Visit note: contractor who plants vineyards and builds most of its own field equipment

They want a tracked, satellite-guided post driver, 25 a year for their own crews and partner firms. The operator walks beside it with a radio remote; a helper hands over the posts. Their mechanics repair in the field, so wearing items must come off with ordinary tools.

**Posts**
- Round, 45 to 90 mm, up to 2.4 m and 15 kg; 450 kg ride along.
- Blows of 230 J, at least 800 a minute, with 10 kN of push.
- Each within 30 mm of its mapped point and 1° of plumb.
- 300,000 posts in the machine's life.

**Ground**
- Post line 0.65 to 0.95 m outside the track. The tracks stop within 100 mm along the row.
- Soil at the post up to 150 mm above or below the tracks.
- Slopes to 13° in any direction, with 5° in hand against tipping.
- Mean pressure under the tracks at most 50 kPa, loaded.
- Mud, dust, hose washing, summer heat to 40 °C.

**Travel and safety**
- 4.4 km/h by hand control and 2.3 km/h guided when the way is clear; 1.4 km/h is enough close to people.
- Nobody who gets in its way may be run over. Stop functions to ISO 13849, PL d.

**Transport**
- At most 3.3 t without posts, 2.8 m long, 2.55 m wide (road limit) and 3.5 m high when drawn down.
- Chained to a trailer by 13 mm chain hooks, 22 kN a chain.

**Maker**
A farm-machinery builder with welding, machining, sheet-metal, sawing and paint shops. It buys in hydraulics, engines, electronics, castings, forgings, mouldings, springs, heat treatment and plating.

---

**Standing on the slope**

I plan for 2,800 kg plus 450 kg of posts, 31.9 kN. Belts 250 mm wide on a 1,512 mm wheelbase give 31.9 / (2 × 1.512 × 0.25) = 42 kPa. Belts of 200 mm would give 53 kPa and miss the limit.

Climbing 13° takes 7.2 kN, and soft soil about a tenth of the weight more: 10.4 kN. Two planetary drives at 1,500 N m on a 172 mm pitch radius give 17.4 kN. Their motors have two displacements, 25 and 13 cm³. With 37 L/min each, that makes 2.3 and 4.4 km/h. The fast setting pulls only 9.1 kN, so a laden machine climbs the steepest rows in the slow one. Both pump halves at 15 MPa take 19 kW of oil power, and a 27 kW diesel covers that with its losses.

**Finding the point**

I could steer the whole machine onto each point, but a sideways correction of 300 mm means shunting and torn soil. Instead the tracks stop near the point and the mast does the rest: 500 mm of side shift, ±125 mm along the row, two tilts of ±15° and 500 mm of mast lift.

The side shift is a beam of two 80 × 150 × 10 tubes in a bolted housing, with its cylinder between them. About 830 kg hang on its end. At full reach their centre lies 1,500 mm from the rear pads, and the pads are 360 mm apart: 8.1 × 1,500 / 360 = 34 kN on the front pads and 26 kN on the rear. With friction of 0.2 and the slope, the shift needs about 14 kN; the 63 mm cylinder is rated 29 kN.

A saddle wraps a 20 mm rail on the beam's end. By the same sum it needs about 10 kN, and its 50 mm cylinder gives 18 kN. Rollers would run more easily, but mud gets under them and they need hardened tracks. Greased acetal pads run on straightened steel, and shim packs take up the spread of the weldments. Each pair has 1.5 mm of play, of which 1.25 mm is left when the pads are wet and 30 °C warmer.

For side tilt, the yoke turns on two 50 mm pins. Its cylinder's lever falls from 470 mm upright to 433 mm at full outward tilt, where 32.3 kN of pull still gives 14 kN m. The roughly 650 kg above, leaning 28° with slope and tilt together, ask for about 6 kN m. For fore-aft tilt, the cradle turns on a 70 mm king pin. The shortest lever there is 322 mm, so the 31 kN that its relief allows give 10 kN m, against about 2.3.

The satellite antennas stand 1,300 mm apart on the cradle, beside an inclinometer, so play further back is measured and corrected. What remains is 1.5 mm over 750 mm in the cradle and 1.5 mm over 380 mm in the carriage: 0.34° together.

**Striking and pushing**

A falling weight is simple, but at 800 blows a minute it has about 37 ms to fall, which is 7 mm. For 230 J it would have to weigh over three tonnes. So I buy a hydraulic breaker and give it a driving cup.

The carriage needs 1,800 mm of travel. A 900 mm cylinder with a chain would do, but at 20 kN, and with a chain to watch. One long cylinder fits inside the 2,965 mm mast and drives the carriage directly. Its rod side could pull 15 kN, and a relief valve holds it to 10. The push tries to roll the machine over its near track: 10 kN × 2.37 m = 23.7 kN m at full reach, against about 27.8 from its own weight. More push would need more mass. The lift cylinder holds the mast down with 18 kN. If it pressed the shoe on the ground with all of that, it would roll the machine over by itself: at least 18 kN × 2.02 m = 36 kN m at full reach. So lowering needs a relief of its own, which isn't in the model yet and must be there before release.

The gripper closes a jaw against a V plate with 250 N m at 0.12 m, about 2.1 kN. Slots set both V plates, at gripper and shoe, for posts of 40 to 100 mm.

**Meeting people**

A sprung bumper across both tracks gives way 110 mm, of which 8 are used before its switch is surely off. With 0.1 s of delay and 2.5 m/s² of braking, a stop from 1.4 km/h takes 39 + 30 = 69 mm. From 4.4 km/h it takes 421 mm. A bumper with that much stroke would add 0.32 m at each end and make the machine 3.0 m long, past the 2.8 m limit, so this one guards creep only.

A safety radar under each end of the floor watches 2,000 mm ahead. Slowing from 4.4 km/h to creep takes 244 + 403 = 647 mm. Only a clear field permits more than creep, and a speed monitor with contacts of its own opens the stop chains if the tracks fail to slow. Two chains run through stop buttons, bumper switches, radio and monitor to force-guided relays. These dump the oil, which closes the brakes and locks the cylinders.

**Making 25 a year**

At this number castings don't repay their patterns. Frames, saddle, yoke, cradle and mast are S355 plate, laser- or plasma-cut, and sawn sections, MAG welded. That asks for flat parts, open weld corners and bores finished in line after welding. Pins are turned or ground from tempered 42CrMo4. Sprockets are wear steel. Track rollers, drives, cylinders, valves, engine and most electronics are bought as complete units, which the contractor's mechanics can swap. Only the circuit boards for the stop chains and the valve bank are our own.

Hoses to the moving side run in one sleeve that rolls in a loop as the beam shifts. The hammer's hoses hang over a rest on the antenna bar. The controls sit in a gasketed cabinet with sealed cable glands.

Undercarriage comes first, then chassis and power pack, housing and beam, saddle, yoke, cradle, mast, carriage and hammer, and last rack, hoses and leads. Pads unscrew from behind, engine filters are reached through the hood, and the hydraulic return filter's element lifts out through the deck.

**Against the note**

- Posts: met. With the shoe on the ground the raised cup stands 2.71 m up; the V plates cover the diameters, and 450 kg put 1.1 kN on each end of the bunks, 125 mm from a post: 138 N m, or about 15 MPa in the rack's 50 × 50 × 4 rails.
- Blows and push: met on the level by the breaker's rating and the 10 kN relief; the carriage's own weight about covers the friction of its guides. At full reach on a slope that rises toward the mast, the machine's weight leaves little in hand against the push, so that is to be tested. It could roll over there, so the push must be cut by slope and reach, and the 10 kN asked are missed; hard soil will take longer. The feed's relief has one fixed setting: a relief that the controller sets, its driver and its limits have to be worked out. The model doesn't have them, and it must not be released without them.
- 30 mm and 1°: to be tested. Play alone makes 0.34°, or 13 mm over 2.2 m.
- Reach: met on the level, 590 to 1,090 mm. Partly missed at 13° falling toward the mast: the foot swings 194 mm outward and stability allows 125 mm of shift, which leaves 784 to 909 mm. Where the ground rises toward the mast, the foot swings 166 mm inward and the reach ends at 924 mm. Soil 150 mm higher or lower moves these limits by 150 × tan 13° = 35 mm, so only 819 to 874 mm, and an end at 889 mm, hold for every soil height. My question to the contractor: can the tracks keep to these distances on such slopes?
- Stop along the row: met on the level. At 13° along the row the foot moves 1,370 × tan 13° = 316 mm, so the controller parks the tracks that far uphill of the point. Soil 150 mm higher or lower moves the foot by another 35 mm there; with the 100 mm by which the tracks may stop off, that asks for 135 mm of shift, and the 125 miss it by 10. A longer shift cylinder and saddle rail have to be drawn for it.
- Soil height: met on the level, 200 mm down and 300 up. Missed at 13° falling toward the mast: the foot takes 520 × tan 13° + 780 × (1 / cos 13° − 1) = 141 mm of the 200 downward, which leaves 59, and a dip of 150 mm takes 150 / cos 13° = 154. The lift needs 154 − 59 = 95 mm more travel downward. A longer cylinder, a higher bracket for it and a limit that keeps the shoe from being pressed so deep on level ground have to be worked out; the model doesn't have them. Where the ground rises toward the mast, 100 + 154 = 254 mm of the travel upward are used.
- Slope: 5° in hand by my load chart where the ground falls toward the mast, with shift and tilt limited by the controller; all directions are to be tested.
- Ground pressure: met, 42 kPa mean. The far track bears more at full reach.
- Speeds: met, with the slow range on steep laden climbs.
- People: missed in part, and the stopping distances are to be measured. Someone stepping in from the side less than 0.65 m ahead at 4.4 km/h is met above creep; there only the operator's lever guards. The hammer's side also stands 0.5 m outside the radar's field with the beam drawn in, and more with it out, so people in its path depend on the operator too. Radars under the floor can't see that far round, so more must watch from the machine's corners, to slow the tracks before anyone steps in, and from the mast along the hammer's path, to stop them for anyone in it; it will creep more often. The bumper's lower edge stands 360 mm up, so even at creep somebody who has fallen could pass under it and be run over: it needs a lower edge that trips the same switches. That edge, and places, fields, leads and safe inputs for the sensors, have to be worked out. The model doesn't have them, and it must not be released without them.
- PL d: radars and controller are bought with that rating; the whole chain is to be assessed.
- Transport: weight and size met, at about 2.8 t (to be weighed), 2.38 m long with the end frames pushed in, 2.29 m wide and 3.17 m high. Four eyes with 45 mm holes take the chain hooks. Along the plate, 22 kN / (2 × 27.5 × 20 mm²) make 20 MPa beside the hole; sideways pull, the eyes' welds and the bearers' webs are still to be calculated.
- Field repair: mostly met. Pads, pins, rollers, sprockets and the driving cup come off with spanners and hex keys; the pressed bronze bushes need a puller, which must come with each machine and isn't drawn yet.
- Mud, dust, washing and heat: roller seals, gasket, glands and pad play allow for them; to be tested. Whether the cooler copes with engine and oil at 40 °C isn't shown, and has to be worked out from its maker's data.
- 300,000 posts: with the saddle at its right end, the seam between the right beam tube and the rail sees 10 kN × 740 mm × 1.21 / 135,000 mm³ = 66 MPa at each post. Tubes 60 mm wide with 8 mm walls would see 90 MPa and last an estimated 400,000 posts, and a third in hand is too little for a seam that holds 830 kg. Life goes with the cube of the stress, so I estimate 400,000 × (90 / 66)³, about 1,000,000 posts, still to be tested, and it is the weld to inspect each year. The tubes' ends are bevelled there and welded through the whole wall, which also keeps the weld clear of the saddle's pads. The carriage's welds take every blow as well; their life is still to be estimated and tested.

Other weak spots I accept: one housing pad bears about 9.5 MPa at full reach with the saddle at its right end, and will wear first. The sleeves in antenna bar and hose rest have only 0.2 mm of room. Two I don't accept. The drive's 25 mm plate is welded to an 8 mm frame wall, which bears the belt's pull: the stress there must be known before release, and the wall doubled if it is too high. And on bare steel edges the hammer's hoses could chafe through and spray oil at 15 MPa, so their hooks are lined with rubber that covers the edges too, and is plugged into a hole in each hook.

design.py (build123d, millimetres) builds the pieces and their assembly, and ends with product, the parts list, where each made piece names the folder of its shop programs. Its other words: bodies: what moves as one, the first standing still; joins: how the copies of a body hold; joints: a tree, each at 0 in the pose drawn; stops: copies that meet at the end of a range; loops: pins that close a linkage; couples: gears, screws, belts and cables; rolls: how it runs on the floor; springs: their two ends; cables: drawn only; order: each copy with the way it comes from, and how far; show: about six seconds of the product at work; along: threaded on before the wire is fixed; digs: goes into the ground; carries: the load of its use; yearly: how many are made in a year; spec: the ratings, loads, sizes and flows of such a product; drives: what moves each axis; tools: tool points with their payload. Part 1 of 7:

FILE: design.py
"""Satellite-guided vineyard post driver on rubber tracks. X runs along the tracks, Y toward the mast, Z up."""

import math
from collections import namedtuple
from functools import cache

from build123d import *


BOTH = (-1, 1)

# Tracks
TRACK_MID, TRACK_GAUGE = 50, 1150
TRACK_Y = {s: TRACK_MID + s * TRACK_GAUGE / 2 for s in BOTH}
BELT_W, BELT_PITCH, BELT_LINKS = 250, 72, 57
CARCASS, TREAD, HORN = 25, 20, 20  # belt body, outer lugs, inner guide lugs
WHEEL_R, WHEEL_T, SPROCKET_TEETH = 160, 20, 15
WHEEL_Z = WHEEL_R + CARCASS + TREAD
WHEELBASE = (BELT_LINKS - SPROCKET_TEETH) * BELT_PITCH / 2
SPROCKET_X = -746
IDLER_X = SPROCKET_X + WHEELBASE
FRAME_W, FRAME_T, FRAME_TOP, FRAME_LOW = 200, 8, 305, 95
FRAME_TAIL, FRAME_BROW, FRAME_NOSE = -560, 730, 830
FRAME_IN = FRAME_W / 2 - FRAME_T
ROLLER_D, ROLLER_L, ROLLER_WAIST, ROLLER_GROOVE, ROLLER_EDGE = 130, 170, 80, 80, 3
ROLLER_XS = [245 * k for k in range(-2, 3)]
ROLLER_Z = CARCASS + TREAD + ROLLER_D / 2
CARRIER_D, CARRIER_L = 80, 100
CARRIER_Z = WHEEL_Z + WHEEL_R - CARRIER_D / 2
AXLE_D, SEAL_D, AXLE_THREAD = 40, 60, 26  # rollers and idler hubs are oil-filled, with face seals
SHIM_T = 1  # the middle one of a set from 0.5 to 2, which takes up the spread of a weldment
FRAME_PAD, FRAME_PAD_XS, FRAME_PAD_Z = (90, 85, 8), (-470, 490), 222
HUB_D, HUB_L, HUB_FLANGE, HUB_FLANGE_T, HUB_PCD = 80, 138, 130, 15, 105  # idler hub
FORK_X, FORK_T, FORK_H, FORK_IN = 575, 15, 60, 76
ADJUSTER_Z, ADJUSTER_X, ADJUSTER_BOLT = 226, 255, 60
GREASE_X, GREASE_BOLT = 190, 72
DRIVE_PILOT, DRIVE_PCD, SPROCKET_PILOT, SPROCKET_PCD, DRIVE_BOLTS = 165, 192, 180, 212, 9  # travel drive faces
MOTOR_PLATE_T, PILOT_PLAY, RIB_X, RIB_T = 25, 0.25, -367, 10

# Chassis
CROSS_XS, CROSS_TUBE, CROSS_Z = (-330, 330), 120, 165
BEARER_Y, BEARER_H, BEARER_W, BEARER_L = 250, 180, 70, 1900
LASHING_X, LASHING_Z, LASHING_R, LASHING_HOLE, LASHING_LAP = 945, 230, 50, 45, (140, 130)  # for 13 mm chain hooks, or shackles of 4.75 t
BEARER_TIE_H, BEARER_TIE_T = 100, 10
FLOOR_L, FLOOR_W, FLOOR_T = 2100, 1360, 10
FLOOR_LOW = CROSS_Z + CROSS_TUBE + BEARER_H
FLOOR_Z = FLOOR_LOW + FLOOR_T
FLOOR_BOLT_XS, FLOOR_BOLT_Y = (-850, -250, 200, 850), 210
WALL_T, THICK_WALL, WALL_Y, WALL_H, BACK_Y = 5, 8, -545, 730, 470
BODY_X, WALL_END = 965, 570
BAY_LEFT, BAY_RIGHT, SILL_Z, TRAY_D = -450, 255, 630, 250
GRILLE_X, GRILLE_Z, GRILLE_W, GRILLE_H, PANEL_T = -736, 840, 450, 710, 2
SLOT_L, SLOT_W, SLOT_PITCH, SLOT_ROWS, SLOT_COLUMN = 175, 18, 42, 14, 200
GRILLE_SCREWS = [(u, v) for u in (-212, 212) for v in (-335, -10, 320)]
HOOD_SCREWS = [(x, 545) for x in (-920, -710, -500)] + [(x, 1240) for x in (-880, -660)]  # wing screws, for the daily checks
END_SCREW_ZS = (560, 860, 1160)

# Power pack, tanks and cabinet
ENGINE_X, CRANK_Z, BELL_HOUSING_Y = -710, 720, 190
MOUNT_H = 55
MOUNTS = [(u, v) for u in (-195, 195) for v in (-290, 40)]
PUMP_PILOT, PUMP_BOLTS = 101.6, 146  # SAE B two-bolt flange
COOLER_Y, COOLER_FEET = -480, [(u, 65) for u in (-205, 205)]
COOLER_EARS, COOLER_EAR_Z, COOLER_MOUNT_H, COOLER_PAD_T, COOLER_PORT_ZS = (-150, 150), 1168, 30, 10, (535, 1105)
COOLER_EAR_Y = WALL_Y + WALL_T + COOLER_PAD_T + COOLER_MOUNT_H
SUMP_PLUG_AT, BOTTLE_AT, BOTTLE_SCREW, RELAY_BOX_AT = (-660, 20), (-870, 405), 62, (235, 700)
SILENCER_AT, SILENCER_FEET = (ENGINE_X, 140, 910), [(-60, -35), (60, -35)]
AIR_FILTER_AT, AIR_FILTER_FEET, AIR_OUTLET = (BAY_LEFT - THICK_WALL, -75, 1140), [(-195, 0), (195, 0)], (155, 0, 75)
OIL_FILTER_AT, OIL_FILTER_BOLT, OIL_FILTER_STAND, OIL_PORT = (BAY_LEFT - THICK_WALL, 395, 750), 55, 55, 11
OIL_TAKE_OFF = (160, -110, -50)  # from the crank
TANK_T, TANK_L, FOOT_L, FOOT_T, FOOT_BOLT = 3, 600, 680, 15, 322
OIL_AT, OIL_W, OIL_H, OIL_FEET = (460, -195), 380, 500, 110  # 110 litres
FUEL_AT, FUEL_W, FUEL_H, FUEL_FEET, GUARD_H = (620, 310), 280, 310, 50, 420  # 50 litres
FILTER_AT, FILLER_AT, FILTER_SCREW = (352, -262), (531, -212), 58
GAUGE_X, GAUGE_Z, GAUGE_SPAN, SUCTION_THREAD = 595, 660, 127, 42
LEVEL_X, LEVEL_Z, LEVEL_SPAN, DRAIN_Z, DRAIN_THREAD, DRAIN_BOSS_L = 630, 747, 440, 513, 18, 12
COVER_AT, COVER_HOLE, COVER_PCD, COVER_D, COVER_T, COVER_GAP = (480, -30), 170, 208, 240, 5, 1.6
BAFFLE, BAFFLE_Y = (290, 350), -210
BATTERY_AT, BATTERY_W, BATTERY_L, BATTERY_H, BATTERY_LEDGE, BATTERY_BOLT = (830, -20), 175, 278, 190, 10, 105
BATTERY_POSTS, BATTERY_SHOULDER, MASTER_AT, MASTER_SCREW = [(-50, s * 115) for s in (-1, 1)], BATTERY_H - 20, (880, 700), 45
EARTH_BOLTS = [(780, 540), (800, -290), (-525, 150)]  # for the master switch, the stop board and the engine; the paint is masked there
BUTTON_XS, BUTTON_Z, SLOPE_SENSOR_AT = (870, 925), 858, (140, 230)  # reset button and key switch; the chassis' inclinometer
SECTION_PITCH, PORT_D = 40, 30  # of both valve blocks, with G1/2 ports
TRAVEL_VALVE_AT, TRAVEL_VALVE_FEET = (-360, -415), [(-58, -100), (58, 100)]
CABINET_X, CABINET_Y, CABINET_W, CABINET_D, CABINET_H, CABINET_T = 830, -580, 270, 200, 552, 3
CABINET_Z = FLOOR_Z + CABINET_T
CABINET_BACK = CABINET_Y + CABINET_D - CABINET_T
CABINET_FLANGE, CABINET_BOLTS = 32, [(-151, 30), (-151, 170), (50, 216)]
DOOR_BOLTS = [(u, v) for u in (-91, 91) for v in (77, 442)]
GASKET_T, DOOR_GAP = 3, 2  # four washers keep the gap, so that the foam is squeezed by a third
RADIO_Z, BOARD_Z, CONTROLLER_Z, RECEIVER_Z = 45, 190, 345, 480  # above the cabinet's base
BOARD_L, BOARD_W, BOARD_T, BOARD_CORNER = 180, 110, 1.6, 3
STANDOFF, STANDOFF_HOLE = 12, 7.1
MOUNTING_Y = CABINET_Y + CABINET_D - STANDOFF
BOARD_HOLES = [(u, v) for u in (-84, 0, 84) for v in (-49, 49)]
STOP_SOCKET_XS = [16 * k - 20 for k in range(6)]  # stop station, left bumper, radio, right bumper, column, speed monitor
SOCKETS = {"Battery": (-70, -12.5), "Valve bank": (78, -11.5), "Travel valve": (64, -11.5), "Control": (-38, 16), "Lamps": (-38, 34),
           "Reset": (-52, -22), "Key": (-54, 19.4), "Status": (78, 13)}  # first pins on the stop board, with y down
MODULE_SCREW, CONTROLLER_SCREW = 60, 90
MODULE_HOLES = [(s * u, z) for u, z in ((MODULE_SCREW, RADIO_Z), (CONTROLLER_SCREW, CONTROLLER_Z), (MODULE_SCREW, RECEIVER_Z)) for s in (-1, 1)]
GLANDS, INSERT_HOLE, INSERT_WAYS, INSERT_PCD = [(-100, RADIO_Z), (100, RADIO_Z), (-100, RECEIVER_Z)], 6, 6, 14.5  # M32, each for six leads of 5 to 6 mm
SINGLE_GLANDS = [(u, 100) for u in (-100, 0, 100)]  # M25: the engine's loom, the travel valve's rail and the mast harness
HOSE_HOLE, HOSE_HOLE_D, LEAD_HOLES, LEAD_HOLE_D = (-383, -110), 120, [(s * 990, 110) for s in (-1, 1)], 24

# Rack
RAIL, RAIL_WALL, RAIL_END, RAIL_STUB = 50, 4, 1070, 455
RAIL_YS, DECK_Z, DECK_T, DECK_EDGE = (-605, 265), 1265, 3, -600
RAIL_Z = DECK_Z - RAIL / 2
POST, POST_X, POST_FOOT_T, POST_BOLT = 70, 1015, 10, 58
POST_YS = (RAIL_YS[0] + (RAIL + POST) / 2, RAIL_YS[1] + (RAIL + POST) / 2)
POST_Z, POST_TOPS = FLOOR_Z + POST_FOOT_T, (1925, 1500)
BUNK_X, BUNK_W, BUNK_H, BUNK_L = 890, 180, 80, 890
CHANNEL_XS, CHANNEL_W, CHANNEL_H, CHANNEL_END = (-245, 205), 50, 60, 200
STAKE, STAKE_X, STAKE_Y, STAKE_L, STAKE_TIP, STAKE_FLARE, SOCKET_H = 60, 940, 250, 510, 110, 50, 55
GATE_XS, GATE_TUBE, GATE_TOP = (-1090, 1220), 30, 1960
GATE_LOWS, GATE_BAR_ZS, GATE_SLIDE, GATE_SCREW_X, CLAMP_STAND = (700, 980), (1370, 1650), 450, 930, 11
BUFFER_Z, BUFFER_HOLE = 1250, 16
CLIP_AT, CLIP_REACH, CLIP_H = (-595, -135), 14, 16
BEACON_X, BEACON_Z, POLE_D, POLE_LOW, POLE_SOCKET_Z = -10, 1810, 25, 1262, 1320
RAIL_PAD_T, RAIL_PAD_SCREW, AERIAL_X = 10, 30, 740
BEACON_Y = RAIL_YS[0] - RAIL / 2 - RAIL_PAD_T - 6 - POLE_D / 2
DISPLAY_X, DISPLAY_TURN, DISPLAY_STAND, GUARD_X = -745, 25, 120, -890
SCREEN_ARM = Location((0, 0, 125), (-75, 0, 0))
BUMPER_X, BUMPER_Y, BUMPER_L, BUMPER_DROP, BUMPER_BACK_T = 1125, -40, 1580, 25, 6
BUMPER_W, BUMPER_H, BUMPER_WALL, BUMPER_HANG, BUMPER_EAR = 60, 40, 3, 60, 70  # the bar hangs below its rods
BUMPER_BACK_L, BUMPER_SCREW_YS, BUMPER_KEY_HOLE = 1400, (-660, -220, 220, 660), 12
BUMPER_Z = FLOOR_LOW - BUMPER_DROP
BUMPER_TRAVEL = 110  # takes in the switch's trip and a stop from CREEP_LIMIT
BUMPER_ROD_Y, BUMPER_ROD_D, BUMPER_COLLAR, SPRING_D, SPRING_WIRE, SPRING_COILS, SPRING_FREE = 545, 20, 26, 34, 2.5, 12, 210
GUIDE_SPAN = 2 * BUMPER_HANG  # so that a push on the bar can't cock and lock its rods
GUIDE_X, GUIDE_W, GUIDE_T, GUIDE_SLOTS = 965, 84, 10, (22, 58)  # struck at one end, a bar swings about the guide with the short slot
SWITCH_L, SWITCH_H, SWITCH_GAP = 40, 20, 4  # the top switch senses steel within 8 mm
BUMPER_SWITCH_X, FLAG_GAP, FLAG_W, FLAG_T = 965, 2, 30, 5  # the bumper switch is surely on within 3.2 mm of its flag, and surely off beyond 6
BUMPER_GAP = BUMPER_X - GUIDE_X
RADAR_W, RADAR_D, RADAR_H, RADAR_FOOT_T, RADAR_SCREW, RADAR_PLUG = 60, 36, 45, 6, 43, 12
RADAR_X, RADAR_Y = FLOOR_L / 2 - 5 - RADAR_D / 2, 185  # sheltered by the floor's end, it looks out over the bar
RADAR_PEG, RADAR_PEG_HOLE, RADAR_PEG_PLAY, RADAR_PEG_L = 20, 7, 0.4, 5  # two pegs in the floor aim it along the tracks
RADAR_FIELD, RADAR_MARGIN = 2000, 200  # its field reaches so far ahead of the bar, and past each of the bar's ends
TOP_SPEED, GUIDED_SPEED, CREEP_SPEED, CREEP_LIMIT = 4.4, 2.3, 1.4, 1.6  # km/h; the first two only while the field ahead is clear

# Slides run on acetal pads, against ways that are welded in a jig, straightened, masked from the paint and greased. A pack of 0.5 mm shims under
# each pad, from none to 5 mm and drawn at half that, takes up the weldments' spread and sets PAD_GAP. Wet and 30 degrees warmer, a pad grows by
# 0.12 mm, which leaves each pair 1.25 mm for bow and taper
PAD_T, PAD_W, PAD_SHORT, PAD_LONG, PAD_EDGE, PAD_SHIM, PAD_GAP = 18, 60, 100, 300, 2, 2.5, 0.75
PAD_SCREW = {PAD_SHORT: 30, PAD_LONG: 110}
PAD_WASHER = (21, 4)  # DIN 7349, captive on the screw
PAD_ROOM = PAD_SHIM + PAD_T + PAD_GAP
PLATE, THICK_PLATE, LUG_T, LUG_R, LUG_REACH, LONG_REACH = 20, 25, 12, 32, 50, 130
LUG_GAP, PIN_D, PIN_PLAY, PIN_FLOAT, PIN_HEAD, GAP = 36, 25, 0.06, 0.5, 6, 0.25

# Side shift
BEAM_X, BEAM_Z, BEAM_W, BEAM_H, BEAM_TUBE, BEAM_END = -20, 815, 340, 150, 80, -500
SIDE_SHIFT = 500
HOUSING_Y, HOUSING_L, HOUSING_T, HOUSING_PAD = 210, 500, 15, 180
HOUSING_IN = BEAM_W / 2 + PAD_ROOM
HOUSING_H = BEAM_H + 2 * PAD_ROOM
HOUSING_Z = BEAM_Z - HOUSING_H / 2
HOUSING_PADS = [(s * (BEAM_W - BEAM_TUBE) / 2, v) for s in (-1, 1) for v in (-HOUSING_PAD, HOUSING_PAD)]
PEDESTAL_Y, PEDESTAL_T, PEDESTAL_CAP, HOUSING_BOLT = 245, 10, (30, 20), 238
HOUSING_BOLTS = [(s * HOUSING_BOLT, k * PEDESTAL_Y) for s in (-1, 1) for k in (-1, 1)]
LID_BOLT_YS = (-228, -180, -125, 100, 228)  # three a side where the beam's tail lifts the lid
LID_BOLTS = [(s * (HOUSING_IN + THICK_PLATE / 2), v) for s in BOTH for v in LID_BOLT_YS]
PEDESTAL_H = HOUSING_Z - HOUSING_T - PEDESTAL_CAP[1] - FLOOR_Z
RAM_BRACKET_Y, RAM_BOLT, RAM_GUSSET_X, SIDE_BORE, SIDE_ROD = 30, 42, 60, 63, 35
ROD_SLEEVE_D, ROD_SLEEVE_L, ROD_FLOAT, ROD_WASHER_T = 25, 21.5, 1.5, 10  # the rod's end floats in the beam, so that the pads alone carry it

# Fore-aft shift
MAST_X, FORE_SHIFT = 40, 125
TRACK_RAIL_Y, TRACK_RAIL_H, TRACK_RAIL_ENDS = 600, 300, (-500, 400)
SADDLE_W, SADDLE_T, SADDLE_PAD_Z, WEB_PAD_X, KEEPER_H = 460, 15, 120, 180, 80
SADDLE_FRONT = TRACK_RAIL_Y + PLATE + PAD_ROOM
SADDLE_BACK = TRACK_RAIL_Y - PAD_ROOM
SADDLE_IN = TRACK_RAIL_H / 2 + PAD_ROOM
SHIFT_RAM_Z, SHIFT_RAM_XS = BEAM_Z - SADDLE_IN - SADDLE_T - LUG_REACH, (-425, MAST_X + 100)
TAIL_GAP, TAIL_PIN = 82, (130, 1050)

# Tilts
TILT = 15
TILT_Y, TILT_Z, TILT_PIN_D, TILT_BUSH_D = 820, 780, 50, 60
YOKE_IN, YOKE_Y, YOKE_TOP, YOKE_STAY_Y = 170, 930, 1330, 850
CROSS_PIN, CROSS_PIN_D, CROSS_EYE = (807, 1270), 50, 70
CROSS_LEAD, CROSS_LEAD_L = 0.4, 1.5  # ground lead-in at both ends of the cross pin
KING_Z, KING_D, KING_BUSH_D, KING_HEAD, KING_HEAD_T, KING_PCD, KING_SCREWS, KING_THREAD = 1370, 70, 80, 130, 12, 100, 8, 40
BUSH_FLANGE_T, BUSH_PRESS, BUSH_CLOSING = 5, 0.09, 0.07
GREASE_GROOVE, GREASE_WAY_R, KING_BOSS_D, KING_BOSS_WALL = (4, 1), 17, 100, 8
THRUST_Z = 1130
LEAN_RAM_Y, LEAN_RAM_Z, LEAN_RAM_XS = 880, 1020, (LUG_REACH - YOKE_IN, 330)
CRADLE_Y, CRADLE_ZS, CRADLE_T, CRADLE_W, LIP_W = YOKE_Y + PLATE + PAD_SHIM + PAD_T, (950, 1820), 15, 370, 70
SET_SCREW = 8, 20
CRADLE_PAD_ZS = (CRADLE_ZS[0] + 60, CRADLE_ZS[1] - 60)
KING_L = CRADLE_Y + PLATE - YOKE_STAY_Y + BUSH_FLANGE_T

# Mast
MAST_W, MAST_BACK_T, RUNNER_D, RUNNER_FLANGE, RUNNER_T = 280, 6, 140, 45, 8
MAST_Y = CRADLE_Y + PLATE + PAD_ROOM
FEED_Y = MAST_Y + MAST_BACK_T + RUNNER_D / 2
MAST_FRONT = FEED_Y + RUNNER_D / 2
CRADLE_IN = MAST_W / 2 + PAD_ROOM
LIP_X, LIP_PAD_X = CRADLE_IN + 10 - LIP_W / 2, CRADLE_IN - PAD_W / 2  # each lip stands back from its side, for an open corner weld
LIFT_DOWN, LIFT_UP, SHOE_Z, SHOE_T = 350, 150, 150, 15  # the shoe reaches 200 below the tracks
MAST_LOW, MAST_TOP = SHOE_Z + SHOE_T + PLATE, 3150
MAST_WINDOW_W, MAST_WINDOWS = 186, [(205, 420), (1860, 2110), (2170, 2590), (2762, 3135)]
SHOE_BOLTS = [(u, v) for u in (-100, 100) for v in (-35, 35)]
COLLAR_Z, COLLAR_GAP, STAY_X, LIFT_BRACKET_Z, LIFT_Y, LIFT_LOW = 2130, 6, 117, 2525, CRADLE_Y - LUG_REACH, 1475
STRAP_Z, STRAP_BOLT, STRAP_T, STRAP_W = 1610, 64, 4, 25
HOOK_X, HOOK_Z, HOOK_T, HOOK_SCREW_ZS = 140, 1799, 3, (1750, 1775)
HOOK_REACH, HOOK_W, LINER_T, LINER_PLUG_X, LINER_HOLE = 167, 25, 3, -90, 12
BAR, BAR_Y, BAR_ARM_X, BAR_BOLT_YS, ANTENNA_X = 40, 855, 190, (935, 1045), 650
BAR_Z = COLLAR_Z + PLATE + BAR / 2
HOSE_REST_X, HOSE_REST_Y, HOSE_REST_W, HOSE_REST_L, REST_BOLTS = 415, 1015, 100, 50, [(50, 12), (50, 38)]

# Carriage, hammer and gripper
FEED_DOWN, FEED_UP = 1400, 400
HEAD_Z, CARRIAGE_LOW, CARRIAGE_W, CARRIAGE_BAR = 3820, 2160, 160, (40, 100)
BOSS_D, BOSS_H, BOSS_FLARE, ROD_HOLE, CHEEK_T, CHEEK_FRONT, HEAD_LAND = 60, 85, 9, 25, 10, 140, 6
HEAD_GUSSET_H, HEAD_GUSSET_T, HEAD_GUSSET_Y = 45, 6, 39
ROD_STUD = PLATE + BOSS_H + 33
BLOCK_ZS, BLOCK_L, BLOCK_SCREW, BLOCK_WEB, BLOCK_HOLE, BLOCK_BORE = (2220, 2600), 100, 28, 20, 12.1, 18
BLOCK_T = MAST_W / 2 - RUNNER_T - CARRIAGE_W / 2 - CHEEK_T - PAD_SHIM - PAD_GAP
BLOCK_RELIEF, BLOCK_TIP_HOLE = 10, 11  # the chamfer clears a root of up to R14 in the runner
BLOCK_PLAY = 1.5  # acetal grows 0.7 mm across the runner, wet and 30 degrees warmer; both runners are sawn from one bar, and the blocks milled to suit it
BLOCK_W = RUNNER_D - 2 * RUNNER_T - BLOCK_PLAY
POST_AXIS_Y, POST_D, POST_LEAST, POST_MOST = 1340, 60, 40, 100  # the V plates are set for POST_D
VEE_T, VEE_BOLT_X, VEE_BOLT_Y = 10, 62, 1240
HAMMER_Z, HAMMER_TOP, HAMMER_STROKE, HAMMER_PORTS = 2570, 3400, 60, (3175, 3265)
HAMMER_W, HAMMER_NOSE, LEDGE = CARRIAGE_W - 2 * SHIM_T, 170, (70, 30, 12)
HAMMER_BOLT_YS, HAMMER_BOLT_ZS = (-52, 52), (2800, 3050, 3350)
HAMMER_BOLTS = [(v, z) for v in HAMMER_BOLT_YS for z in HAMMER_BOLT_ZS]
CHAIN_AT, CHAIN_BOSS_D, CHAIN_BOSS_L, CHAIN_WIRE, CHAIN_LINKS = (1392, 2965), 50, 25, 8, 15
BELL_D, BELL_BORE, BELL_CUP, BELL_H, BELL_SHANK, BELL_L, BELL_FLOAT = 130, 102, 45, 90, 60, 265, 20
BELL_DRIVE, BELL_FLAT, BELL_RUN_OUT = 15, 21.5, 10  # pushed home, the shank stands BELL_DRIVE up into the piston's stroke
BELL_SHOULDER, BELL_FILLET, BELL_CUP_FILLET = 100, 12, 4  # every blow passes through these fillets
BELL_Z, BELL_PIN_Z, BELL_PIN_D, NOSE_W = HAMMER_Z - BELL_FLOAT - BELL_H, 2640, 16, 130
GRIP_Z, GRIP_T, JAW_AT, JAW_CRANK, JAW_SHUT, JAW_SWING = 2226, 20, (-120, 1300), (35, 45), 90, 104  # it meets POST_D at JAW_SHUT
GRIP_RAM_X, GRIP_RAM_Y, GRIP_EYE, GRIP_BOSS_D = 135, JAW_AT[1] - JAW_CRANK[0], 18, 35
JAW_BUSH_D, JAW_BUSH_L, JAW_FLANGE_D, JAW_FLANGE_T, JAW_BUSH_PRESS = 32, 20, 38, 4, 0.04  # ISO 4379 flanged bush
JAW_HUB_D, JAW_HUB_H, JAW_NIPPLE_Z, EYE_SCREW_HOLE = 45, 36, 12, 28
JAW_Z = GRIP_Z + GRIP_T + JAW_FLANGE_T + PIN_FLOAT
BRIDGE_Z = JAW_Z + GRIP_T + JAW_HUB_H + JAW_FLANGE_T + PIN_FLOAT

# Valve column, which rides on the saddle, and sensors
COLUMN_X, COLUMN_Y, COLUMN_W, COLUMN_D, COLUMN_TOP = -410, 750, 200, 120, 1545
COLUMN_Z, COLUMN_ARM, COLUMN_TAB = 980, 100, 100
COLUMN_LEFT = COLUMN_X - COLUMN_W / 2
BANK_Y, BANK_Z, BANK_SECTIONS, BANK_PLATE_T, BANK_PORT, BANK_FACE = 1025, 1545, 8, 10, 26, 118
BANK_FEET = [(u, v) for u in (-185, 185) for v in (-68, 68)]
BOX_AT, BOX_L, BOX_H, BOX_D = (-432, 820, 1755), 160, 150, 70
BRACKET_T, BRACKET_HOLE, BRACKET_HOLE_D = 6, (832, 1605), 32  # for the junction box's lead
BOX_SCREWS, BOX_LID_SCREWS = [(-64, 0), (64, 0)], [(u, v) for u in (-71, 71) for v in (-66, 66)]
DRIVER_L, DRIVER_W, DRIVER_SOCKET_Y, DRIVER_HOLES = 110, 110, 44, [(u, v) for u in (-49, 49) for v in (-49, 49)]
SLEEVE_Z, SLEEVE_HOLE = 1185, 100  # where the hose bundle enters the column
JUNCTION_Z, JUNCTION_SCREW, INCLINOMETER_AT, LAMP_Z, LAMP_ARM, TOP_SWITCH_Z, SWITCH_SCREW = 1520, 165, (110, 1540), 1670, 70, 3090, 22
JUNCTION_SOCKETS, INCLINOMETER_SCREW = [44 * k - 110 for k in range(6)], 40
ENCODER_SCREW, WIRE_ASIDE, WIRE_ABOVE = 62, 65, 38  # draw-wire encoders
WIRE_STUD, WIRE_STUD_L = 4, 8  # the wires of both shifts end in M4 studs
SIDE_ENCODER_AT, SHIFT_ENCODER_AT, FEED_ENCODER_AT, WIRE_ARM_Z = (200, 800), (-415, 740), (72, 1060), 2920

# Hydraulic cylinders: out is how far the rod stands out as drawn, nose where the barrel ends, length from pin to pin
Ram = namedtuple("Ram", "bore rod stroke out nose length base_eye rod_eye pin rod_pin")
TILT_RAM_L = math.dist(TAIL_PIN, CROSS_PIN)
SHIFT_RAM = Ram(50, 30, 2 * FORE_SHIFT, FORE_SHIFT, 380, SHIFT_RAM_XS[1] - SHIFT_RAM_XS[0], PLATE - 1, PLATE - 1, PIN_D, PIN_D)
TILT_RAM = Ram(63, 35, 260, 132, 400, TILT_RAM_L, TAIL_GAP - 1, CROSS_EYE, PIN_D, CROSS_PIN_D)
LEAN_RAM = Ram(63, 35, 190, 98, 310, LEAN_RAM_XS[1] - LEAN_RAM_XS[0], LUG_GAP - 1, LUG_GAP - 1, PIN_D, PIN_D)
LIFT_RAM = Ram(50, 30, LIFT_DOWN + LIFT_UP, LIFT_DOWN, 610, LIFT_BRACKET_Z - LUG_REACH - LIFT_LOW, LUG_GAP - 1, LUG_GAP - 1, PIN_D, PIN_D)
STRAP_HALF, STRAP_DEPTH, STRAP_FOOT = LIFT_RAM.bore / 2 + 6, LUG_REACH + 44, STRAP_BOLT + 16  # inside the lift strap, and to the end of each foot
FEED_RAM = Ram(50, 35, FEED_DOWN + FEED_UP, FEED_DOWN, 2170, HEAD_Z - MAST_LOW - LUG_REACH, LUG_GAP - 1, 0, PIN_D, 0)
GRIP_RAM = Ram(25, 14, 96, 3, 172, GRIP_RAM_X - JAW_AT[0] - JAW_CRANK[1], GRIP_EYE, GRIP_EYE, 16, 16)

# Headed pins: diameter, grip, thread in the end
PINS = {"Cylinder pin": (PIN_D, LUG_GAP + 2 * LUG_T, 10), "Shift pin": (PIN_D, PLATE + 2 * LUG_T, 10), "Tail pin": (PIN_D, TAIL_GAP + 2 * SADDLE_T, 10),
        "Tilt pin": (TILT_PIN_D, 3 * PLATE + BUSH_FLANGE_T + 2 * PIN_FLOAT, 16), "Bell pin": (BELL_PIN_D, NOSE_W, 8),
        "Jaw pivot": (PIN_D, BRIDGE_Z + LUG_T - GRIP_Z, 10)}
KEEPERS = {PIN_D: (6, 22), TILT_PIN_D: (8, 34)}  # a screw through the head keeps a pin from turning in its lugs: thread, and distance from the axis
WASHER_T = 5
M8_WASHER, M10_WASHER, M12_WASHER = (16, 8.4, 1.6), (20, 10.5, DOOR_GAP), (24, 13, 2.5)  # ISO 7089
HEAD_HOLE = 18  # lets an M10 cap head into a tube

# Metric threads: pitch, clearance hole, and across flats and height of the hexagon head
PITCH = {4: 0.7, 5: 0.8, 6: 1, 8: 1.25, 10: 1.5, 12: 1.75, 16: 2, 20: 2.5, 24: 3}
CLEAR = {4: 4.5, 5: 5.5, 6: 6.6, 8: 9, 10: 11, 12: 13.5, 16: 17.5, 20: 22}
HEXAGON = {6: (10, 4), 8: (13, 5.3), 10: (16, 6.4), 12: (18, 7.5), 16: (24, 10), 20: (30, 12.5)}
HEX, CAP, SUNK, BUTTON = "ISO4017", "ISO4762", "ISO10642", "ISO7380"
# Against the hammer's shaking, every screw but those of the clamps goes in with medium thread locker, which also seals those in tank lids and enclosures
SCREWS = {
    "Roller bolt": (HEX, 12, 30), "Carrier bolt": (HEX, 10, 25), "Drive bolt": (CAP, 12, 40), "Sprocket bolt": (CAP, 12, 40),
    "Idler bolt": (CAP, 10, 35), "Fork screw": (SUNK, 12, 35), "Adjuster screw": (CAP, 10, 25), "Grease cover bolt": (HEX, 8, 12),
    "Floor bolt": (HEX, 16, 45), "Housing bolt": (HEX, 12, 30), "Lid bolt": (HEX, 12, 50), "Ram bolt": (CAP, 12, 35), "Rod screw": (SUNK, 12, 60),
    "Block screw": (CAP, 8, 35), "Pin bolt": (HEX, 10, 25), "Tilt pin bolt": (HEX, 16, 30), "King pin bolt": (HEX, 20, 45), "King pin screw": (SUNK, 10, 30),
    "Bell pin bolt": (HEX, 8, 20), "Shoe screw": (SUNK, 12, 35), "Hammer bolt": (HEX, 16, 35), "Bar bolt": (CAP, 10, 20),
    "Engine bolt": (HEX, 10, 30), "Pump bolt": (CAP, 12, 35), "Unit bolt": (HEX, 8, 16), "Tank bolt": (HEX, 10, 25), "Filter screw": (CAP, 8, 20),
    "Battery bolt": (HEX, 8, 25), "Cabinet bolt": (HEX, 8, 12), "Door bolt": (HEX, 10, 20), "Module screw": (CAP, 5, 12), "Board screw": (CAP, 4, 8),
    "Box screw": (CAP, 4, 12), "Sensor screw": (CAP, 6, 12), "Panel screw": (BUTTON, 5, 8), "Post bolt": (HEX, 10, 20), "Clamp bolt": (HEX, 10, 16),
    "Earth bolt": (HEX, 8, 10), "Bumper bolt": (CAP, 10, 25), "Keeper screw": (CAP, 6, 16), "Tilt keeper screw": (CAP, 8, 20), "Vee bolt": (HEX, 12, 25),
    "Strap bolt": (HEX, 10, 20), "Rest bolt": (HEX, 8, 120), "Bumper screw": (CAP, 6, 10), "Clip screw": (HEX, 6, 12),
}
PAD_SCREWS = {"Pad screw": 35, "Long pad screw": 40, "Housing pad screw": 45}  # through 15, 20 and 25 mm of plate and the shim, then 11 to 16 mm into the pad

UP, DOWN, LEFT, RIGHT, NEAR, FAR = (0, 0, 1), (0, 0, -1), (-1, 0, 0), (1, 0, 0), (0, -1, 0), (0, 1, 0)
ON_BASE, FROM_TOP = (Align.CENTER, Align.CENTER, Align.MIN), (Align.CENTER, Align.CENTER, Align.MAX)


# Places

def along(at, z, x=None):
    """The piece's Z points along z, and its X along x."""
    return Location(Plane(at, x_dir=x or (FAR if abs(z[0]) > 0.9 else RIGHT), z_dir=z))


def lying(x, y, z, turn=0):
    return Location((x, y, z), (0, 0, turn))


def facing(x, y, z):
    """Upright along X, with its thickness toward -Y."""
    return along((x, y, z), NEAR)


def across(x, y, z):
    """Upright along Y, with its thickness toward +X."""
    return along((x, y, z), RIGHT)


def circle_of(count, pcd, start=90):
    turns = [math.radians(start + 360 * k / count) for k in range(count)]
    return [(pcd / 2 * math.cos(a), pcd / 2 * math.sin(a)) for a in turns]


def fixed_at(place, spots, height):
    """Places of screws whose heads bear at that height on a placed piece."""
    return [place * Pos(u, v, height) for u, v in spots]


def pair(half, upright=False):
    return [(0, s * half) if upright else (s * half, 0) for s in BOTH]


# Features

def outline(*corners):
    """A face through corners (x, y), or (x, y, radius) where one is rounded."""
    with BuildSketch() as face:
        points = [corner[:2] for corner in corners]
        area = sum(a[0] * b[1] - a[1] * b[0] for a, b in zip(points, points[1:] + points[:1]))
        Polygon(*(points if area > 0 else points[::-1]), align=None)
        for x, y, radius in (corner for corner in corners if len(corner) == 3):
            fillet(face.vertices().sort_by_distance((x, y, 0))[0], radius)
    return face.sketch


def folded(path, t, r):
    """The section of a folded sheet: t of metal to the left of the path, r inside each bend."""
    ways = [(Vector(b) - Vector(a)).normalized() for a, b in zip(path, path[1:])]
    right, left = [], []
    for point, before, after in zip(path, ways[:1] + ways, ways + ways[-1:]):
        other = Vector(point) + Vector(0, 0, 1).cross(before + after) * (t / (1 + before.dot(after)))
        turn = before.cross(after).Z
        radii = [(), ()] if abs(turn) < 1e-6 else [(r + t,), (r,)] if turn > 0 else [(r,), (r + t,)]
        right.append((*point, *radii[0]))
        left.append((other.X, other.Y, *radii[1]))
    return outline(*right, *left[::-1])


def holes(d, spots):
    """Round holes in the open sketch."""
    with Locations(*spots):
        Circle(d / 2, mode=Mode.SUBTRACT)


def drill(d, depth, out, *mouths):
    """Holes in the open part, from mouths on a face that looks along out."""
    with Locations(*[along(mouth, out) for mouth in mouths]):
        Cylinder(d / 2, depth, align=FROM_TOP, mode=Mode.SUBTRACT)


def tap_drill(size):
    return round(size - PITCH[size] + 0.01, 1)


def tap(size, depth, out, *mouths):
    """Blind threads in the open part, drilled three pitches deeper."""
    drill(size, depth, out, *mouths)
    drill(tap_drill(size), depth + 3 * PITCH[size], out, *mouths)


def countersink(size, depth, out, *mouths):
    """Holes for ISO 10642 heads in the open part."""
    with Locations(*[along(mouth, out) for mouth in mouths]):
        CounterSinkHole(CLEAR[size] / 2, 1.12 * size, depth, 90)


def block(xs, ys, zs, r=0, mode=Mode.ADD):
    """A block in the open part, its upright edges rounded."""
    with BuildSketch() as plan:
        with Locations((sum(xs) / 2, sum(ys) / 2)):
            RectangleRounded(xs[1] - xs[0], ys[1] - ys[0], r) if r else Rectangle(xs[1] - xs[0], ys[1] - ys[0])
    extrude(plan.sketch.moved(Pos(0, 0, zs[0])), zs[1] - zs[0], dir=UP, mode=mode)


def boss(d, length, out, *feet):
    """Round bosses on the open part."""
    with Locations(*[along(foot, out) for foot in feet]):
        Cylinder(d / 2, length, align=ON_BASE)


def turned(*profile):
    """A round body from its half section of (radius, z)."""
    with BuildPart() as part:
        with BuildSketch(Plane.XZ):
            add(outline(*profile))
        revolve(axis=Axis.Z)
    return part.part


def plate(length, width, t, r=0, bores=None):
    """A rectangular plate about the origin; bores maps a diameter to its spots."""
    with BuildPart() as part:
        with BuildSketch():
            RectangleRounded(length, width, r) if r else Rectangle(length, width)
            for d, spots in (bores or {}).items():
                holes(d, spots)
        extrude(amount=t)
    return part.part


def ring(d, bore, length):
    with BuildPart() as part:
        with BuildSketch():
            Circle(d / 2)
            Circle(bore / 2, mode=Mode.SUBTRACT)
        extrude(amount=length)
    return part.part


def box_tube(w, h, wall, length, mitre=0):
    """Hollow section along Z; a mitre cuts its far end."""
    with BuildPart() as part:
        with BuildSketch():
            RectangleRounded(w, h, 2 * wall)
            RectangleRounded(w - 2 * wall, h - 2 * wall, wall, mode=Mode.SUBTRACT)
        extrude(amount=length + (w if mitre else 0))
        if mitre:
            split(bisect_by=Plane(Location((0, 0, length), (0, -mitre, 0))), keep=Keep.BOTTOM)
    return part.part


def channel(w, h, wall, length):
    """Channel along Z, its back on the XZ plane and its flanges toward +Y."""
    with BuildPart() as part:
        with BuildSketch():
            Rectangle(w, h, align=(Align.CENTER, Align.MIN))
            with Locations((0, wall)):
                Rectangle(w - 2 * wall, h, align=(Align.CENTER, Align.MIN), mode=Mode.SUBTRACT)
        extrude(amount=length)
    return part.part


# Standard parts

@cache
def make_screw(standard, size, length):
    with BuildPart() as screw:
        Cylinder(size / 2, length, align=FROM_TOP)
        chamfer(screw.edges().sort_by(Axis.Z)[0], 0.6 if standard != SUNK else size / 10)
        if standard == HEX:
            with BuildSketch():
                RegularPolygon(HEXAGON[size][0] / 2, 6, major_radius=False)
            extrude(amount=HEXAGON[size][1])
        else:
            top = {CAP: size, BUTTON: 0.55 * size, SUNK: 0}[standard]
            if standard == CAP:
                Cylinder({4: 7, 5: 8.5, 6: 10, 8: 13, 10: 16, 12: 18}[size] / 2, top, align=ON_BASE)
            elif standard == BUTTON:
                add(turned((0, 0), (0.875 * size, 0), (0.875 * size, top / 3), (0.4 * size, top), (0, top)))
            else:
                Cone(size / 2, 1.12 * size, 0.62 * size, align=FROM_TOP)
            with BuildSketch(Plane.XY.offset(top)):
                RegularPolygon((0.4 if standard == CAP else 0.31) * size, 6, major_radius=False)
            extrude(amount=-0.4 * size, mode=Mode.SUBTRACT)
    return screw.part


def screw(name):
    return make_screw(*SCREWS[name])


@cache
def make_nut(size, flats, height):
    with BuildPart() as nut:
        with BuildSketch():
            RegularPolygon(flats / 2, 6, major_radius=False)
            Circle(size / 2, mode=Mode.SUBTRACT)
        extrude(amount=height)
    return nut.part


@cache
def make_lock_nut(size, flats, height):
    """ISO 7040, with its nylon insert."""
    with BuildPart() as nut:
        add(make_nut(size, flats, height))
        with Locations((0, 0, height)):
            add(ring(0.9 * flats, size, 0.3 * size))
    return nut.part


@cache
def make_dome_nut(size, flats):
    """DIN 1587"""
    with BuildPart() as nut:
        add(make_nut(size, flats, 0.8 * size))
        add(turned((0, 0), (0.47 * flats, 0), (0.47 * flats, 2 * size, 0.4 * flats), (0, 2 * size)))
        drill(size, 1.2 * size, DOWN, (0, 0, 0))
    return nut.part


@cache
def make_pad_screw(length):
    d, t = PAD_WASHER
    with BuildPart() as screw:
        with Locations((0, 0, t)):
            add(make_screw(CAP, 8, length))
        boss(d, t, UP, (0, 0, 0))
    return screw.part


def make_grommet(hole, wall):
    """Rubber bush for hoses and leads."""
    r = hole / 2
    return turned((r - 4, -wall), (r + 0.2, -wall), (r + 0.2, 0), (r + 5, 0), (r + 5, 3), (r - 4, 3))


def make_set_screw(size, length):
    """ISO 4026"""
    with BuildPart() as part:
        Cylinder(size / 2, length, align=FROM_TOP)
        chamfer(part.edges().sort_by(Axis.Z)[0], 0.15 * size)
        with BuildSketch():
            RegularPolygon(size / 4, 6, major_radius=False)
        extrude(amount=-size / 2, mode=Mode.SUBTRACT)
    return part.part


def make_wing_screw():
    """DIN 316, M5 x 6"""
    with BuildPart() as part:
        boss(5, 6, DOWN, (0, 0, 0))
        boss(10, 6, UP, (0, 0, 0))
        with BuildSketch(Plane.XZ):
            add(outline((-5, 1), (5, 1), (13, 7, 3), (11, 13, 3), (0, 5), (-11, 13, 3), (-13, 7, 3)))
        extrude(amount=1.2, both=True)
    return part.part


def make_grease_nipple():
    """DIN 71412 A, M6"""
    with BuildPart() as nipple:
        with BuildSketch():
            RegularPolygon(3.5, 6, major_radius=False)
        extrude(amount=3)
        add(turned((0, -5.5), (3, -5.5), (3, 3), (2.2, 5), (3.25, 7.5), (2, 10), (0, 10)))
    return nipple.part


def make_standoff(size):
    """Self-clinching; blind on the machine, so that the cabinet stays tight."""
    return ring(STANDOFF_HOLE, size, STANDOFF)


def make_gland(size, flats, bore, ways):
    """Cable gland with a 1.5 mm pitch; its seal has a bore for each lead."""
    with BuildPart() as gland:
        add(make_nut(size, flats, 6))
        boss(flats - 2, 24, UP, (0, 0, 0))
        boss(size, 11, DOWN, (0, 0, 0))
        drill(bore, 35, UP, *[(u, v, 24) for u, v in ways])
    return gland.part


# Undercarriage

def belt_places(phase):
    """One place a link on the belt's inner face, with Y pointing out."""
    pitch_r = SPROCKET_TEETH * BELT_PITCH / (2 * math.pi)
    half = BELT_LINKS * BELT_PITCH / 2
    places = []
    for k in range(BELT_LINKS):
        back, run = divmod((k + phase) * BELT_PITCH, half)
        x, turn = min(run, WHEELBASE), math.degrees(max(run - WHEELBASE, 0) / pitch_r)
        places.append(Location((WHEELBASE - x if back else x, 0), 180 * (1 + back) + turn) * Pos(0, WHEEL_R))
    return places


@cache
def make_track_belt():
    """250 x 72 x 57 rubber track: staggered tread bars, two rows of guide lugs, a window for each tooth."""
    groove = WHEEL_T / 2 + 4
    with BuildPart() as belt:
        with BuildSketch():
            with Locations((WHEELBASE / 2, 0)):
                SlotCenterToCenter(WHEELBASE, 2 * (WHEEL_R + CARCASS))
                SlotCenterToCenter(WHEELBASE, 2 * WHEEL_R, mode=Mode.SUBTRACT)
        extrude(amount=BELT_W / 2, both=True)
        for side in BOTH:
            with BuildSketch(Plane.XY.offset(side * groove)):
                with Locations(*belt_places(0.5 + side / 8)):
                    Polygon((-23, CARCASS - 4), (23, CARCASS - 4), (13, CARCASS + TREAD), (-13, CARCASS + TREAD), align=None)
                with Locations((WHEELBASE / 2, 0)):
                    SlotCenterToCenter(WHEELBASE, 2 * WHEEL_Z, mode=Mode.INTERSECT)
            extrude(amount=side * (BELT_W / 2 - groove), dir=UP)
            with BuildSketch(Plane.XY.offset(side * groove)):
                with Locations(*belt_places(0.5)):
                    Polygon((-7, -HORN), (7, -HORN), (14, 2), (-14, 2), align=None)
            extrude(amount=side * HORN, dir=UP)
        with BuildSketch():
            with Locations(*belt_places(0)):
                Rectangle(40, 2 * CARCASS + 4)
        extrude(amount=groove - 1, both=True, mode=Mode.SUBTRACT)
    return belt.part

@cache
def make_frame_half(side):
    """Two folded halves, welded along the top, make a track frame. Each has a lobe at every roller, and a grease window."""
    wall, low, top = side * FRAME_W / 2, FRAME_LOW - WHEEL_Z, FRAME_TOP - WHEEL_Z
    with BuildPart() as frame:
        with BuildSketch(Plane.YZ.offset(FRAME_TAIL)):
            add(folded([(wall, -150), (wall, top), (0, top)][::side], FRAME_T, 2 * FRAME_T))
        extrude(amount=FRAME_NOSE - FRAME_TAIL)
        with BuildSketch(Plane.XZ):
            add(outline((FRAME_TAIL, low), (FRAME_NOSE - 50, low, 40), (FRAME_NOSE, low + 35, 20), (FRAME_NOSE, top - 60, 20),
                        (FRAME_BROW, top - 34), (FRAME_BROW, top), (FRAME_TAIL, top)))
            with Locations(*[(x, ROLLER_Z - WHEEL_Z + 30) for x in ROLLER_XS]):
                Circle(65)
            holes(CLEAR[12], [(x, ROLLER_Z - WHEEL_Z) for x in ROLLER_XS])
            holes(8, [(GREASE_X + s * GREASE_BOLT, ADJUSTER_Z - WHEEL_Z) for s in BOTH])
            with Locations((GREASE_X, ADJUSTER_Z - WHEEL_Z)):
                RectangleRounded(96, 44, 12, mode=Mode.SUBTRACT)
        extrude(amount=FRAME_W / 2, both=True, mode=Mode.INTERSECT)
        block((FORK_X - 10, FRAME_NOSE), (-40, 40), (top - FRAME_T, top), 10, Mode.SUBTRACT)  # room for the idler
        block((-40, 40), (-CARRIER_L / 2 - 2, CARRIER_L / 2 + 2), (top - FRAME_T, top), 4, Mode.SUBTRACT)
    return frame.part


def make_grease_cover():
    return plate(2 * GREASE_BOLT + 26, 60, 3, 14, {CLEAR[8]: pair(GREASE_BOLT)})


def make_frame_pad():
    """Doubles the outer wall over each end roller."""
    return plate(*FRAME_PAD, 8)


def make_motor_plate():
    """Carries the travel drive; it lies along the frame as far as the cross member."""
    tail, end = FRAME_TAIL - SPROCKET_X, CROSS_XS[0] - CROSS_TUBE / 2 - SPROCKET_X
    with BuildPart() as part:
        with BuildSketch():
            Circle(128)
            add(outline((0, -105), (tail + 10, -105, 20), (tail + 50, -70, 20), (end, -70, 15), (end, 70), (tail + 10, 105, 20), (0, 105)))
            Circle((DRIVE_PILOT + PILOT_PLAY) / 2, mode=Mode.SUBTRACT)
            holes(CLEAR[12], circle_of(DRIVE_BOLTS, DRIVE_PCD))
        extrude(amount=MOTOR_PLATE_T)
    return part.part


def frame_section(low):
    """The inside of a track frame, from the adjuster's axis."""
    top = FRAME_TOP - FRAME_T - ADJUSTER_Z
    return outline((-FRAME_IN, low), (FRAME_IN, low), (FRAME_IN, top - 18), (FRAME_IN - 18, top), (18 - FRAME_IN, top), (-FRAME_IN, top - 18))


def make_adjuster_seat():
    """Bulkhead in the frame on which the grease cylinder bears."""
    with BuildPart() as part:
        with BuildSketch():
            add(frame_section(-40))
            holes(26, [(0, 0)])
        extrude(amount=FORK_T)
    return part.part


def make_frame_rib():
    """Backs the frame's wall where motor plate and cross member meet it."""
    with BuildPart() as rib:
        extrude(frame_section(-100), RIB_T)
    return rib.part


def make_fork_guide():
    return plate(16, 16, 200)


def make_carrier_ear():
    with BuildPart() as part:
        with BuildSketch():
            add(outline((-50, FRAME_TOP - CARRIER_Z), (50, FRAME_TOP - CARRIER_Z), (20, 22, 20), (-20, 22, 20)))
            holes(CLEAR[10], [(0, 0)])
        extrude(amount=10)
    return part.part


def make_carrier_roller():
    end, waist = CARRIER_L / 2, ROLLER_GROOVE / 2 - 3
    return turned((10.05, -end), (CARRIER_D / 2, -end), (CARRIER_D / 2, -waist), (18, -waist), (18, waist), (CARRIER_D / 2, waist), (CARRIER_D / 2, end), (10.05, end))


def make_carrier_axle():
    end = CARRIER_L / 2
    with BuildPart() as axle:
        Cylinder(10, CARRIER_L + 4)
        for s in BOTH:
            boss(30, 1.8, (0, 0, s), (0, 0, s * (end + 0.2)))
            drill(10, 20, (0, 0, s), (0, 0, s * (end + 2)))
    return axle.part


@cache
def make_roller():
    """Two treads, with a groove for the belt's guide lugs."""
    r, end, groove = ROLLER_D / 2, ROLLER_L / 2, ROLLER_GROOVE / 2
    tread = [(ROLLER_WAIST / 2, groove), (r, groove), (r, end - ROLLER_EDGE), (r - ROLLER_EDGE, end)]
    return turned(*[(x, -z) for x, z in tread[::-1]], *tread, (AXLE_D / 2 + 0.05, end), (AXLE_D / 2 + 0.05, -end))


def make_idler_hub():
    r, end, face = HUB_D / 2, HUB_L / 2, -WHEEL_T / 2
    with BuildPart() as hub:
        add(turned((r - 1, -end), (r, 1 - end), (r, face - HUB_FLANGE_T), (HUB_FLANGE / 2, face - HUB_FLANGE_T), (HUB_FLANGE / 2, face), (r, face),
                   (r, end - 1), (r - 1, end), (AXLE_D / 2 + 0.05, end), (AXLE_D / 2 + 0.05, -end)))
        drill(10, HUB_FLANGE_T, UP, *[(u, v, face) for u, v in circle_of(6, HUB_PCD)])
    return hub.part


def axle(length, hub):
    """With the collars of its two face seals."""
    with BuildPart() as part:
        Cylinder(AXLE_D / 2, length)
        for s in BOTH:
            boss(SEAL_D, (length - hub) / 2 - 0.2, (0, 0, s), (0, 0, s * (hub / 2 + 0.2)))
            drill(12, AXLE_THREAD, (0, 0, s), (0, 0, s * length / 2))
    return part.part


@cache
def make_roller_axle():
    return axle(2 * (FRAME_IN - SHIM_T), ROLLER_L)


def make_idler_axle():
    return axle(2 * (FORK_IN - SHIM_T), HUB_L)


@cache
def make_axle_spacer():
    """Slotted shim between an axle's end and its fork."""
    with BuildPart() as shim:
        with BuildSketch():
            Circle(SEAL_D / 2 - 2)
            SlotCenterPoint((SEAL_D / 2, 0), (0, 0), CLEAR[12], mode=Mode.SUBTRACT)
        extrude(amount=SHIM_T)
    return shim.part


def make_idler_disc():
    with BuildPart() as disc:
        with BuildSketch():
            Circle(WHEEL_R)
            Circle((HUB_D + PILOT_PLAY) / 2, mode=Mode.SUBTRACT)
            holes(CLEAR[10], circle_of(6, HUB_PCD))
            holes(44, circle_of(6, 210, 0))
        extrude(amount=WHEEL_T / 2, both=True)
    return disc.part


def make_fork_arm():
    with BuildPart() as arm:
        with BuildSketch():
            back = FORK_X + FORK_T - IDLER_X
            add(outline((back, -FORK_H / 2), (35, -FORK_H / 2, 8), (35, FORK_H / 2, 8), (back, FORK_H / 2)))
        extrude(amount=FORK_T)
        countersink(12, FORK_T, UP, (0, 0, FORK_T))
    return arm.part


def make_fork_plate():
    half, low, arm = FORK_IN + FORK_T, WHEEL_Z - FORK_H / 2 - ADJUSTER_Z, WHEEL_Z + FORK_H / 2 - ADJUSTER_Z
    with BuildPart() as part:
        with BuildSketch():
            add(outline((-half, low), (half, low), (half, arm), (half - 17, arm), (half - 17, 45, 10), (17 - half, 45, 10), (17 - half, arm), (-half, arm)))
            holes(10, pair(ADJUSTER_BOLT))
        extrude(amount=FORK_T)
    return part.part


def make_track_adjuster():
    """Recoil spring round a grease cylinder, with the grease valve at its tail."""
    length = FORK_X - ADJUSTER_X
    with BuildPart() as unit:
        add(plate(2 * ADJUSTER_BOLT + 26, 90, 12, 12, {CLEAR[10]: pair(ADJUSTER_BOLT)}))
        boss(55, 260, UP, (0, 0, 0))
        with Locations(*[(0, 0, 24 + 27 * k) for k in range(8)]):
            Torus(35, 10)
        boss(90, 14, UP, (0, 0, 226))
        boss(30, length, UP, (0, 0, 0))
        boss(60, 12, DOWN, (0, 0, length))
        boss(24, FORK_X - GREASE_X - 15, UP, (0, 0, 0))
        boss(9, FORK_X - GREASE_X, UP, (0, 0, 0))
    return unit.part


def make_sprocket():
    with BuildPart() as sprocket:
        with BuildSketch():
            Circle(WHEEL_R)
            with PolarLocations(WHEEL_R, SPROCKET_TEETH, -90):
                add(outline((-4, -17), (22, -7, 5), (22, 7, 5), (-4, 17)))
            Circle((SPROCKET_PILOT + PILOT_PLAY) / 2, mode=Mode.SUBTRACT)
            holes(CLEAR[12], circle_of(DRIVE_BOLTS, SPROCKET_PCD))
        extrude(amount=WHEEL_T / 2, both=True)
    return sprocket.part


def make_travel_motor():
    """Fixed half of the planetary travel drive: flange, spindle, piston motor and valve block."""
    face = -FRAME_W / 2
    with BuildPart() as motor:
        add(turned((0, face - 110), (72, face - 110), (75, face - 20), (DRIVE_PILOT / 2, face - 20), (DRIVE_PILOT / 2, face), (110, face), (110, face + 20),
                   (92, face + 20), (92, -45), (60, -45), (60, 40), (0, 40)))
        block((-50, 50), (-40, 40), (face - 140, face - 110), 8)
        boss(24, 14, DOWN, *[(u, 0, face - 140) for u in (-20, 20)])
        boss(14, 14, DOWN, *[(0, v, face - 140) for v in (-26, 26)])  # case drain and speed pilot
        boss(12, 14, DOWN, (36, 27, face - 140))  # speed sensor
        drill(12, 20, DOWN, *[(u, v, face) for u, v in circle_of(DRIVE_BOLTS, DRIVE_PCD)])
    return motor.part


def make_travel_hub():
    """Turning half of the travel drive: ring gear housing, sprocket flange, and cover with oil plugs."""
    r, face, end = SPROCKET_PILOT / 2, -WHEEL_T / 2, 105
    with BuildPart() as hub:
        add(turned((60.05, -44.8), (96, -44.8), (96, face - 22), (119, face - 22), (119, face), (r, face), (r, end - 6), (r - 6, end), (0, end),
                   (0, 40.2), (60.05, 40.2)))
        boss(18, 3, UP, (0, 0, end), (0, 50, end), (-50, 0, end))
        boss(10, 2, UP, *[(u, v, end) for u, v in circle_of(12, 148)])
        drill(12, 22, UP, *[(u, v, face) for u, v in circle_of(DRIVE_BOLTS, SPROCKET_PCD)])
    return hub.part


def make_cross_member():
    return box_tube(CROSS_TUBE, CROSS_TUBE, 8, TRACK_GAUGE - FRAME_W)


def make_bearer(side):
    """Channel under the floor."""
    with BuildPart() as bearer:
        add(channel(BEARER_H, BEARER_W, 8, BEARER_L))
        drill(CLEAR[16], 8, (side, 0, 0), *[(side * BEARER_H / 2, BEARER_Y - FLOOR_BOLT_Y, x + BEARER_L / 2) for x in FLOOR_BOLT_XS])
    return bearer.part
